We make vacuum components and sell them to builders of robot grippers. They ask us for a long-bellows vacuum suction cup, 40 mm size, to pick cartons, trays and sheet parts that lie at uneven heights and angles.

1. Volume: 50,000 a year, sold bare as a spare part. We can pay for dedicated tooling if it pays back within three years.
2. Cost: at most 1.20 euros each ex works, tooling included.
3. Payload: 1.1 kg hanging from the cup at 0.5 bar below ambient, with a safety factor of 2.5, so a pull of 27 N.
4. Stroke: when the vacuum comes on, the cup itself raises the work by 20 mm, clear of its neighbours.
5. Slope: it seals on faces tilted up to 30 degrees either way.
6. Gentle approach: robots may press the cup down by the full 20 mm before the vacuum comes on. The goods must then feel no more than 20 N.
7. Fit: it goes on our existing barbed stem, which is 14.5 mm long with three barbs of 11.5 mm diameter on a 10.5 mm root. The air hole through the stem is 6 to 7 mm, and the cup must not throttle it.
8. Changing: by hand, without tools. Operators will pull on whatever they can reach, with up to 100 N.
9. Room: at most 60 mm tall at rest. The work offers a smooth patch 45 mm across, and the cup must seal within it.
10. Mass: at most 15 g, since a gripper may carry a dozen.
11. Environment: 0 to 60 °C, two shifts, rubbing on cardboard and sheet edges. It must leave no black marks.
12. Colour: our violet, right through, so that wear does not remove it.

**Design reasoning**

## What the cup has to carry and how far it has to move

A load of 1.1 kg weighs 10.8 N, and the factor of 2.5 makes that 27 N. This pull passes from the lip through the folds into the neck and then into the stem, so each of those has to hold it.

The stroke of 20 mm works against the cup's own spring. The vacuum has to overcome that spring and still lift the work. The same spring pushes on the goods during approach, where the limit is 20 N. A stiff wall keeps the folds round under vacuum, and a soft one is gentle and lifts further. That conflict settles most of the section.

## Five folds, widening downwards

The domed lip gives about 3 mm as it flattens, which leaves 17 mm for the folds. At a pitch of 6 mm I count on 3.4 mm from each before they lie on one another, so five are needed.

Four folds would have to close by 4.25 mm each, at a pitch of about 6.9 mm. With the same flank angles, each groove then cuts about 0.8 mm deeper per side. The top waist would shrink from 16.0 to about 14.4 mm inside, and the 23.8 mm ridge of the mould core would have to stretch it by 65 % on the way out. A sixth fold would soften the spring by about a sixth and lift a full load about a fifth further, still short of 20 mm. It would also take the height to 59.2 mm, almost the whole limit.

The crests grow from 28 mm at the top to 34.8 mm at the bottom. A straight stack of equal folds would force the core's top ridge through five equally tight waists. With the taper, that ridge meets waists of 16.0, 16.1, 17.3, 19.0 and 21.3 mm, so the stretch it causes falls from 48 % at the first two to 12 % at the last. The taper also brings the last waist out to 25.5 mm outside, which leaves the lip an overhang of only about 7 mm.

Tilt is shared at 6 degrees a fold. At the widest crest this closes one side by 17.4 × sin 6° = 1.8 mm, about half of what a fold has. The full 30 degrees is therefore there only in the first half of the stroke.

## What the vacuum lifts

The top fold is the smallest, so it sets the pull. Its mean diameter is (28 + 19.3) / 2 = 23.7 mm, an area of 441 mm². At 0.05 MPa that carries 22 N. The other 5 N of the 27 N stretches the folds an estimated 5 to 7 mm past free length.

I estimate the spring rate at 0.7 N/mm, or 14 N at 20 mm. With 1.1 kg hanging, the surplus is 22 − 10.8 = 11.2 N, which lifts about 16 mm. Allowing for spread in the material's stiffness, I expect 12 to 15 mm. The folds stiffen as they stack, so I count on the full stroke only for work up to about 0.3 kg.

To raise the full load by 20 mm, the upper folds must be widened until the vacuum gives at least 10.8 + 20 = 30.8 N, the load plus the most that the closed folds may push back, against 22 N now. Their diameter has to be worked out together with the push, the ovalling and the stripping, because wider folds are stiffer to close, go oval sooner and put wider ridges on the core.

## Wall thickness between collapse and a hard push

The flanks are 1.0 mm thick, except the underside of the top fold at 0.8 mm, where the shoulder braces it. Bending stiffness goes with the cube of thickness. At 1.2 mm the push would rise to about 14 × 1.73 = 24 N, over the limit. At 0.8 mm throughout, the flanks would lose half their stiffness, and the margin against going oval is already small.

The extra resistance to ovalling comes from the waists. Small inside radii of 0.5 to 1.1 mm leave a solid hoop in each, with 1.7 to 2.7 mm between its smallest inside and outside radii. A hoop stiffens the ring and leaves the flanks free to bend. The lowest waist needs its hoop most, because on slick work the lip below it can slide. With an inside radius of 0.8 mm that hoop would be 1.8 mm deep, and I would expect the folds to go oval at a pull of about 24 N. At R0.5 it is 2.1 mm deep and, by its section, about half stiffer. The inside of each crest is filled to R0.7, which also lowers the core's ridges.

If the wall alone carried the 27 N, the thinnest flank would see 27 / (π × 19 × 0.8 × sin 45°) = 0.8 MPa of direct stress. A 100 N tug shared all round gives about 3 MPa. Bending adds to both; the material stands over 15 MPa. Fingers pull on one side of the lip, though, and at its 0.25 mm edge 15 MPa takes 100 / (0.25 × 15) = 27 mm of grip, so tearing there has to be worked out.

## A lip that seals without a seam

The lip is a shallow dome of 22 mm radius, about 0.7 mm thick midway and 0.25 mm at the edge, so the rim follows the work first. A flat land 0.6 mm wide runs under the rim. I expect the lip to spread to 40.7 mm when flattened. The sealing face is smooth and carries no parting line, because a line across it would leak.

## Holding on to the stem

A worm clip round the neck would hold well, but it weighs about as much as the cup, breaks the 15 g limit and needs a screwdriver. A plain bore stretched over the barbs does without it.

The bore is 10 mm in an 18 mm neck. The stem's mean diameter of 11 mm stretches it by 10 %, which at a modulus of 4.4 MPa gives a pressure of 0.184 MPa. Over 480 mm² at a friction of 0.5 that holds 44 N, before the bite of the barbs. This is for a dry stem and a fresh cup: stretched urethane relaxes, most of all at 60 °C, and the grip that is left must be calculated before release. A 14 mm neck would hold only about 30 N, too close to 27 N.

The bore is 15 mm deep and takes the whole stem. It ends on a ledge 1 mm wide that keeps the stem out of the chamber. The throat below is 8 mm across, wider than the stem's air hole, and the chamber's narrowest waist is 16 mm. No hose or cable enters the cup.

## Urethane in one moulding

Black nitrile rubber can mark the goods and cannot be coloured violet. Vulcanised rubber also has to cure in the mould. At three minutes a shot, 50,000 pieces fill 2,500 hours of a single cavity. Silicone takes the colour but tears and wears too easily on cardboard.

I choose thermoplastic urethane (TPU) of 65 Shore A, coloured in the melt and injection moulded. The 4 mm neck wall sets the cycle at an estimated 30 to 50 s, so one cavity needs at most 694 hours a year. One steel mould is enough, and that serves the cost aim. There are no bought parts.

The mould shapes the section as follows:

- Two slides, split along the centre line, form the outside. The nearly level top flanks slope by 2 degrees, which is the slides' draft.
- A fixed plate forms the neck's face and carries the bore pin and the hot nozzle. The gate mark stays off the lip.
- One turned core forms the throat, the chamber and the whole sealing face.

The core has no side action, so the cup must stretch over it. The waists stretch by 36 to 48 %, and I keep them under 50 %. The core must sit concentric, because a wall 0.1 mm thicker on one side is a third stiffer there and the cup would lean as it closes.

## From mould to gripper

The slides open, jaws grip the neck on its pin, and air blown through the core swells the folds while the core is drawn out. The jaws then pull the cup off the pin and tear the gate. Each cup is checked for flash at the rim and torn waists. The user wets the stem and pushes the neck on; a worn cup is pulled off by hand. The stem must be free of oil.

## Check against the brief

- **Volume:** met on one cavity at the estimated cycle.
- **Cost:** not costed. One material, one cavity and no assembly serve it. Before a mould is ordered, its price spread over three years' 150,000 cups, plus material and machine time, has to be set against 1.20 euros, and its payback shown.
- **Payload, 1.1 kg and 27 N:** missed on slick work, where I count on only about 24 N; on other work to be tested. The sums reach 27 N for the vacuum area with the folds stretched, the wall and the stem's grip, but they leave out peeling at the lip, off-centre loads, a relaxed neck and softer urethane at 60 °C.
- **Stroke, 20 mm:** missed at full payload, with 12 to 15 mm expected. Work up to about 0.3 kg should rise the full 20 mm, to be tested.
- **Slope, 30 degrees:** to be tested; available only in the first half of the stroke.
- **Push, 20 N:** 14 N estimated, up to 17.5 N with stiffer material; to be tested, also at 0 °C, where urethane stiffens.
- **Stem and air way:** met, with an 8 mm throat against a hole of at most 7 mm.
- **Changing by hand:** no tools needed. The force to push the cup on and pull it off, and the 100 N tug with bending and a one-sided grip included, are to be tested.
- **Height:** met, 53.2 mm of the 60 mm. **Smooth patch:** met, with the lip 40 mm across free and about 40.7 mm flattened, within 45 mm.
- **Mass:** met, 10 g estimated and 12 g at most.
- **Temperature, wear and marking:** to be tested. **Two shifts:** fatigue life not shown; I need the number of picks a day from you, to set the folds' bending strain against it.
- **Colour:** met, pigment throughout.

Two weak spots remain. With a load holding the folds open, I expect them to go oval at little more than 0.5 bar, so deeper vacuum is only for work that rises freely. Where the work grips the lip they should stay round up to 30 N, but urethane a tenth softer brings that down to 27 N. The limit at 60 °C has to be recalculated with the modulus there, and the hoops deepened if it falls short. On slick work, where the lip can slide, they may go oval short of the 27 N. The deeper hoop in the lowest waist works against this, but how much it adds to the pull has still to be worked out and then tested on wet glass. Until the folds stay round there at 27 N, I count on no more than the 24 N of the thinner hoop. Stripping at 48 % is near my limit, so it should be the first thing tried on the first mould.

I have yet to put the wider upper folds into the model below. They reshape the core, and a still deeper hoop in the lowest waist would too, so I release no mould drawing until the folds are in and the pull that the hoop allows on slick work, the ovalling limit at 60 °C, the relaxed neck's grip and the tearing of the lip are worked out.

design.py (build123d, millimetres) builds the pieces and their assembly, and ends with product, the parts list, where each made piece names the folder of its shop programs. Its other words: bodies: what moves as one, the first standing still; joints: a tree, each at 0 in the pose drawn; holds_by: the pair that keeps a setting, or hand, or load; springs: their two ends; order: each copy with the way it comes from, and how far; show: about six seconds of the product at work; stands: false if it is held, hung or bolted down; mounted: what a wall, door or bench holds; prop: only held or worked on; part_of: the larger machine; carries: the load of its use; yearly: how many are made in a year; spec: the ratings, loads, sizes and flows of such a product; turn: leaves its place by turning; tools: tool points with their payload.

FILE: design.py
"""Long-bellows vacuum suction cup, 40 mm: one moulding in TPU of 65 Shore A, sold bare."""
from math import cos, radians, sin

from build123d import *


HEIGHT = 53.2

# Neck
NECK_D = 18
# The fitting's stem is 14.5 long, with three barbs of 11.5 on a root of 10.5: this press holds over 40 N
BORE_D = 10  # plain push-on seat, stretched over the barbed stem of a G1/4 or G3/8 cup fitting
BORE_DEPTH = 15  # ends on the ledge that stops the stem
THROAT_D = 8  # air way under the ledge
THROAT_LENGTH = 2.5

# Shoulder
NECK_BLEND_R = 3
SHOULDER_ANGLE = 25
ROOF_ANGLE = 20  # inside of the shoulder

# Bellows
FOLDS = 5
FOLD_PITCH = 6
TOP_CREST_Z = 33.3
TOP_CREST_D = 28
CREST_D_STEP = 1.7  # each fold is so much wider than the one above
TOP_FLANK_ANGLE = 2
UNDER_FLANK_ANGLE = 45
WALLS = (0.8, 1, 1, 1, 1)  # of each fold from the top; the shoulder braces the first
BEAD_R = 0.5  # rounded rim of each crest
BEAD_CREASE_ANGLE = 125  # round the top bead from outward: where the shoulder runs into it
BEAD_HEEL_ANGLE = -100  # round each bead from outward: where the under flank leaves it
WAIST_R = 0.8
# Tight radii leave a solid hoop in each waist; with the filled crests these keep the open folds round under vacuum
WAIST_INSIDE_RADII = (1.1, 0.7, 0.5, 0.5, 0.5)  # from the top; each waist strips over the core with under 50% of stretch
CREST_INSIDE_R = 0.7

# Lip
LIP_D = 40
LIP_EDGE = 0.25
LIP_ROOT_Z = 4  # where the lip's back meets the lowest flank
LIP_DOME_R = 22
LIP_LAND = 0.6  # flat sealing land under the rim
LIP_ROOT_INSIDE_Z = 3.5

# The work that the lip holds: a prop and no part of the product
WORK_D = LIP_D  # the flattened lip spreads to 40.7 and still seals on a band over 6 wide
WORK_THICKNESS = 0.3

STROKE = 20  # each fold closes by about 3.4 and the lip flattens by 3, against 14 N of spring force
TILT = 6 * FOLDS  # degrees each way, shared by the folds
VACUUM_BAR = 0.5  # below ambient
PULL = 27  # N at that vacuum: the folds then stand 5 longer than free, and stay round up to 30 N where the work grips the lip; on slick work only 24 N is counted on
PAYLOAD_KG = 1.1  # the pull with a safety factor of 2.5; this load is lifted by 12 to 15, work of up to 0.3 kg through the whole stroke

LEDGE_Z = HEIGHT - BORE_DEPTH
ROOF_Z = LEDGE_Z - THROAT_LENGTH
LIP_PLANE = WORK_THICKNESS  # height of the lip above the floor
BELLOWS_TOP = LIP_PLANE + TOP_CREST_Z + BEAD_R  # shoulder and neck above it are stiff


def way(angle):
    """Unit vector in the half section (radius, height), so many degrees up from outward."""
    return Vector(cos(radians(angle)), sin(radians(angle)))


def meet(a, angle_a, b, angle_b):
    """Where the line through a meets the line through b, each at its angle."""
    u, v = way(angle_a), way(angle_b)
    return a + u * ((b - a).cross(v).Z / u.cross(v).Z)


def on_bead(fold, angle, radius=BEAD_R):
    """A point round the bead of a fold, counted from the top."""
    centre = Vector((TOP_CREST_D + fold * CREST_D_STEP) / 2 - BEAD_R, TOP_CREST_Z - fold * FOLD_PITCH)
    return centre + way(angle) * radius


def top_flank(fold, depth=0):
    """Point and angle of a fold's nearly level top flank, depth under the outside."""
    return on_bead(fold, 90 - TOP_FLANK_ANGLE, BEAD_R - depth), -TOP_FLANK_ANGLE


def under_flank(fold, depth=0):
    """Point and angle of a fold's sloping underside, depth under the outside."""
    return on_bead(fold, BEAD_HEEL_ANGLE) + way(UNDER_FLANK_ANGLE + 90) * depth, UNDER_FLANK_ANGLE


def corners(sketch, points):
    """The sketch's vertices at these points."""
    return [sketch.vertices().sort_by_distance(point)[0] for point in points]


def outside_section():
    """Half section of the outer form: neck, shoulder, beaded folds and the back of the lip."""
    crease = on_bead(0, BEAD_CREASE_ANGLE)
    neck_foot = meet(Vector(NECK_D / 2, 0), 90, crease, -SHOULDER_ANGLE)
    bead_starts = [crease] + [top_flank(fold)[0] for fold in range(1, FOLDS)]
    waists = [meet(*under_flank(fold), *top_flank(fold + 1)) for fold in range(FOLDS - 1)]
    waists.append(meet(*under_flank(FOLDS - 1), Vector(0, LIP_ROOT_Z), 0))
    rim = Vector(LIP_D / 2, LIP_EDGE)
    with BuildSketch() as section:
        with BuildLine():
            Polyline(rim, (LIP_D / 2, 0), (0, 0), (0, HEIGHT), (NECK_D / 2, HEIGHT), neck_foot, crease)
            for fold in range(FOLDS):
                heel = under_flank(fold)[0]
                ThreePointArc(bead_starts[fold], on_bead(fold, 0), heel)
                Polyline(heel, waists[fold], *bead_starts[fold + 1:fold + 2])
            RadiusArc(waists[-1], rim, LIP_DOME_R)
        make_face()
        fillet(corners(section, [neck_foot]), NECK_BLEND_R)
        fillet(corners(section, waists), WAIST_R)
    return section.sketch


def chamber_section():
    """Half section of the vacuum chamber: roof, inside of the folds and the lip's sealing face."""
    eave = Vector(BORE_D / 2, ROOF_Z)
    ceilings = [(eave, -ROOF_ANGLE)] + [top_flank(fold, WALLS[fold]) for fold in range(1, FOLDS)]
    floors = ceilings[1:] + [(Vector(0, LIP_ROOT_INSIDE_Z), 0)]
    crests = [meet(*under_flank(fold, WALLS[fold]), *ceilings[fold]) for fold in range(FOLDS)]
    waists = [meet(*under_flank(fold, WALLS[fold]), *floors[fold]) for fold in range(FOLDS)]
    land = Vector(LIP_D / 2 - LIP_LAND, 0)
    with BuildSketch() as section:
        with BuildLine():
            Polyline(land, (0, 0), (0, ROOF_Z), eave, *[point for pair in zip(crests, waists) for point in pair])
            RadiusArc(waists[-1], land, LIP_DOME_R)
        make_face()
        fillet(corners(section, crests), CREST_INSIDE_R)
        for waist, radius in zip(waists, WAIST_INSIDE_RADII):
            fillet(corners(section, [waist]), radius)
    return section.sketch


def make_cup():
    outside, chamber = Plane.XZ * outside_section(), Plane.XZ * chamber_section()
    with BuildPart() as cup:
        revolve(outside, Axis.Z)
        revolve(chamber, Axis.Z, mode=Mode.SUBTRACT)
        with Locations((0, 0, HEIGHT)):
            CounterBoreHole(THROAT_D / 2, BORE_D / 2, BORE_DEPTH)
    return cup.part


def make_workpiece():
    with BuildPart() as disc:
        with BuildSketch():
            Circle(WORK_D / 2)
        extrude(amount=WORK_THICKNESS)
    return disc.part


if __name__ == "__main__":
    cup, workpiece = make_cup(), make_workpiece()
    assembly = Compound(children=[
        Location((0, 0, LIP_PLANE)) * cup,  # Cup-1
        Location((0, 0, 0)) * workpiece,  # Workpiece-1
    ])

product = {
    "name": "Long-bellows vacuum suction cup, 40 mm",
    "yearly": 50000,
    "part_of": "vacuum gripper of a robot",
    "stands": False,
    "mounted": ["Cup-1"],  # by its neck, on the gripper's stem
    "pieces": {
        "Cup": {"folder": "cup", "material": "TPU", "finish": "#955fe2 rubber"},
        "Workpiece": {"bought": "toughened cover glass 40 x 0.3", "material": "glass", "finish": "clear", "prop": True},
    },
    "bodies": {"neck": ["Cup-1"], "lip": ["Workpiece-1"]},
    # No drive: vacuum from the gripper closes the folds, and a sloping work face tilts them.
    # The full tilt is there only in the first half of the stroke, and over twice the payload stretches the folds past 0
    "joints": [{
        "name": "bellows", "type": "turn-slide", "on": "neck", "moves": "lip",
        "at": [0, 0, (LIP_PLANE + BELLOWS_TOP) / 2], "axis": [0, 0, 1], "about": [0, 1, 0],
        "range": {"slide": [0, STROKE], "turn": [-TILT, TILT]}, "holds_by": "load",
    }],
    # The folded wall is its own guide and return spring, about 0.7 N/mm, and rests at its free length without preload.
    # Its stop is fold on fold within the one piece, and gives 1 to 2 more under vacuum with no load; none is listed
    "springs": [{"copy": "Cup-1", "from": ["neck", [0, 0, BELLOWS_TOP]], "to": ["lip", [0, 0, LIP_PLANE]]}],
    "tools": [{"on": "Workpiece-1", "at": [0, 0, LIP_PLANE], "payload_kg": PAYLOAD_KG}],
    # The pull enters all round the lip, by vacuum alone, and passes through the folds to the neck; it is listed on the whole cup
    "carries": [{"on": ["Cup-1"], "newtons": PULL}],
    # Nothing is assembled: the second step is the cup meeting its work in use
    "order": [{"put": ["Cup-1"]}, {"put": ["Workpiece-1"], "from": [0, 0, -1], "travel": 10}],
    "show": [
        {"move": {"bellows.slide": STROKE}, "seconds": 1.2},  # vacuum on: the folds close and lift the work
        {"move": {"bellows.slide": STROKE}, "seconds": 0.6},  # the stacked folds steady it
        {"move": {"bellows.slide": 0.4 * STROKE, "bellows.turn": 0.7 * TILT}, "seconds": 1.2},  # partly open, the folds let the work tilt
        {"move": {"bellows.slide": 0.4 * STROKE, "bellows.turn": -0.7 * TILT}, "seconds": 1.4},
        {"move": {"bellows.slide": 0.4 * STROKE, "bellows.turn": 0}, "seconds": 0.8},
        {"move": {"bellows.slide": 0}, "seconds": 0.8},  # vented: the bellows springs back and sets the work down
    ],
    "spec": {
        "size": [LIP_D, LIP_D, LIP_PLANE + HEIGHT],  # with the work
        "grams": 10,
        "flows": [{"of": "air", "bar": -VACUUM_BAR, "in": [0, 0, LIP_PLANE + 1], "out": [0, 0, LIP_PLANE + HEIGHT - 1], "bore": THROAT_D}],
    },
}
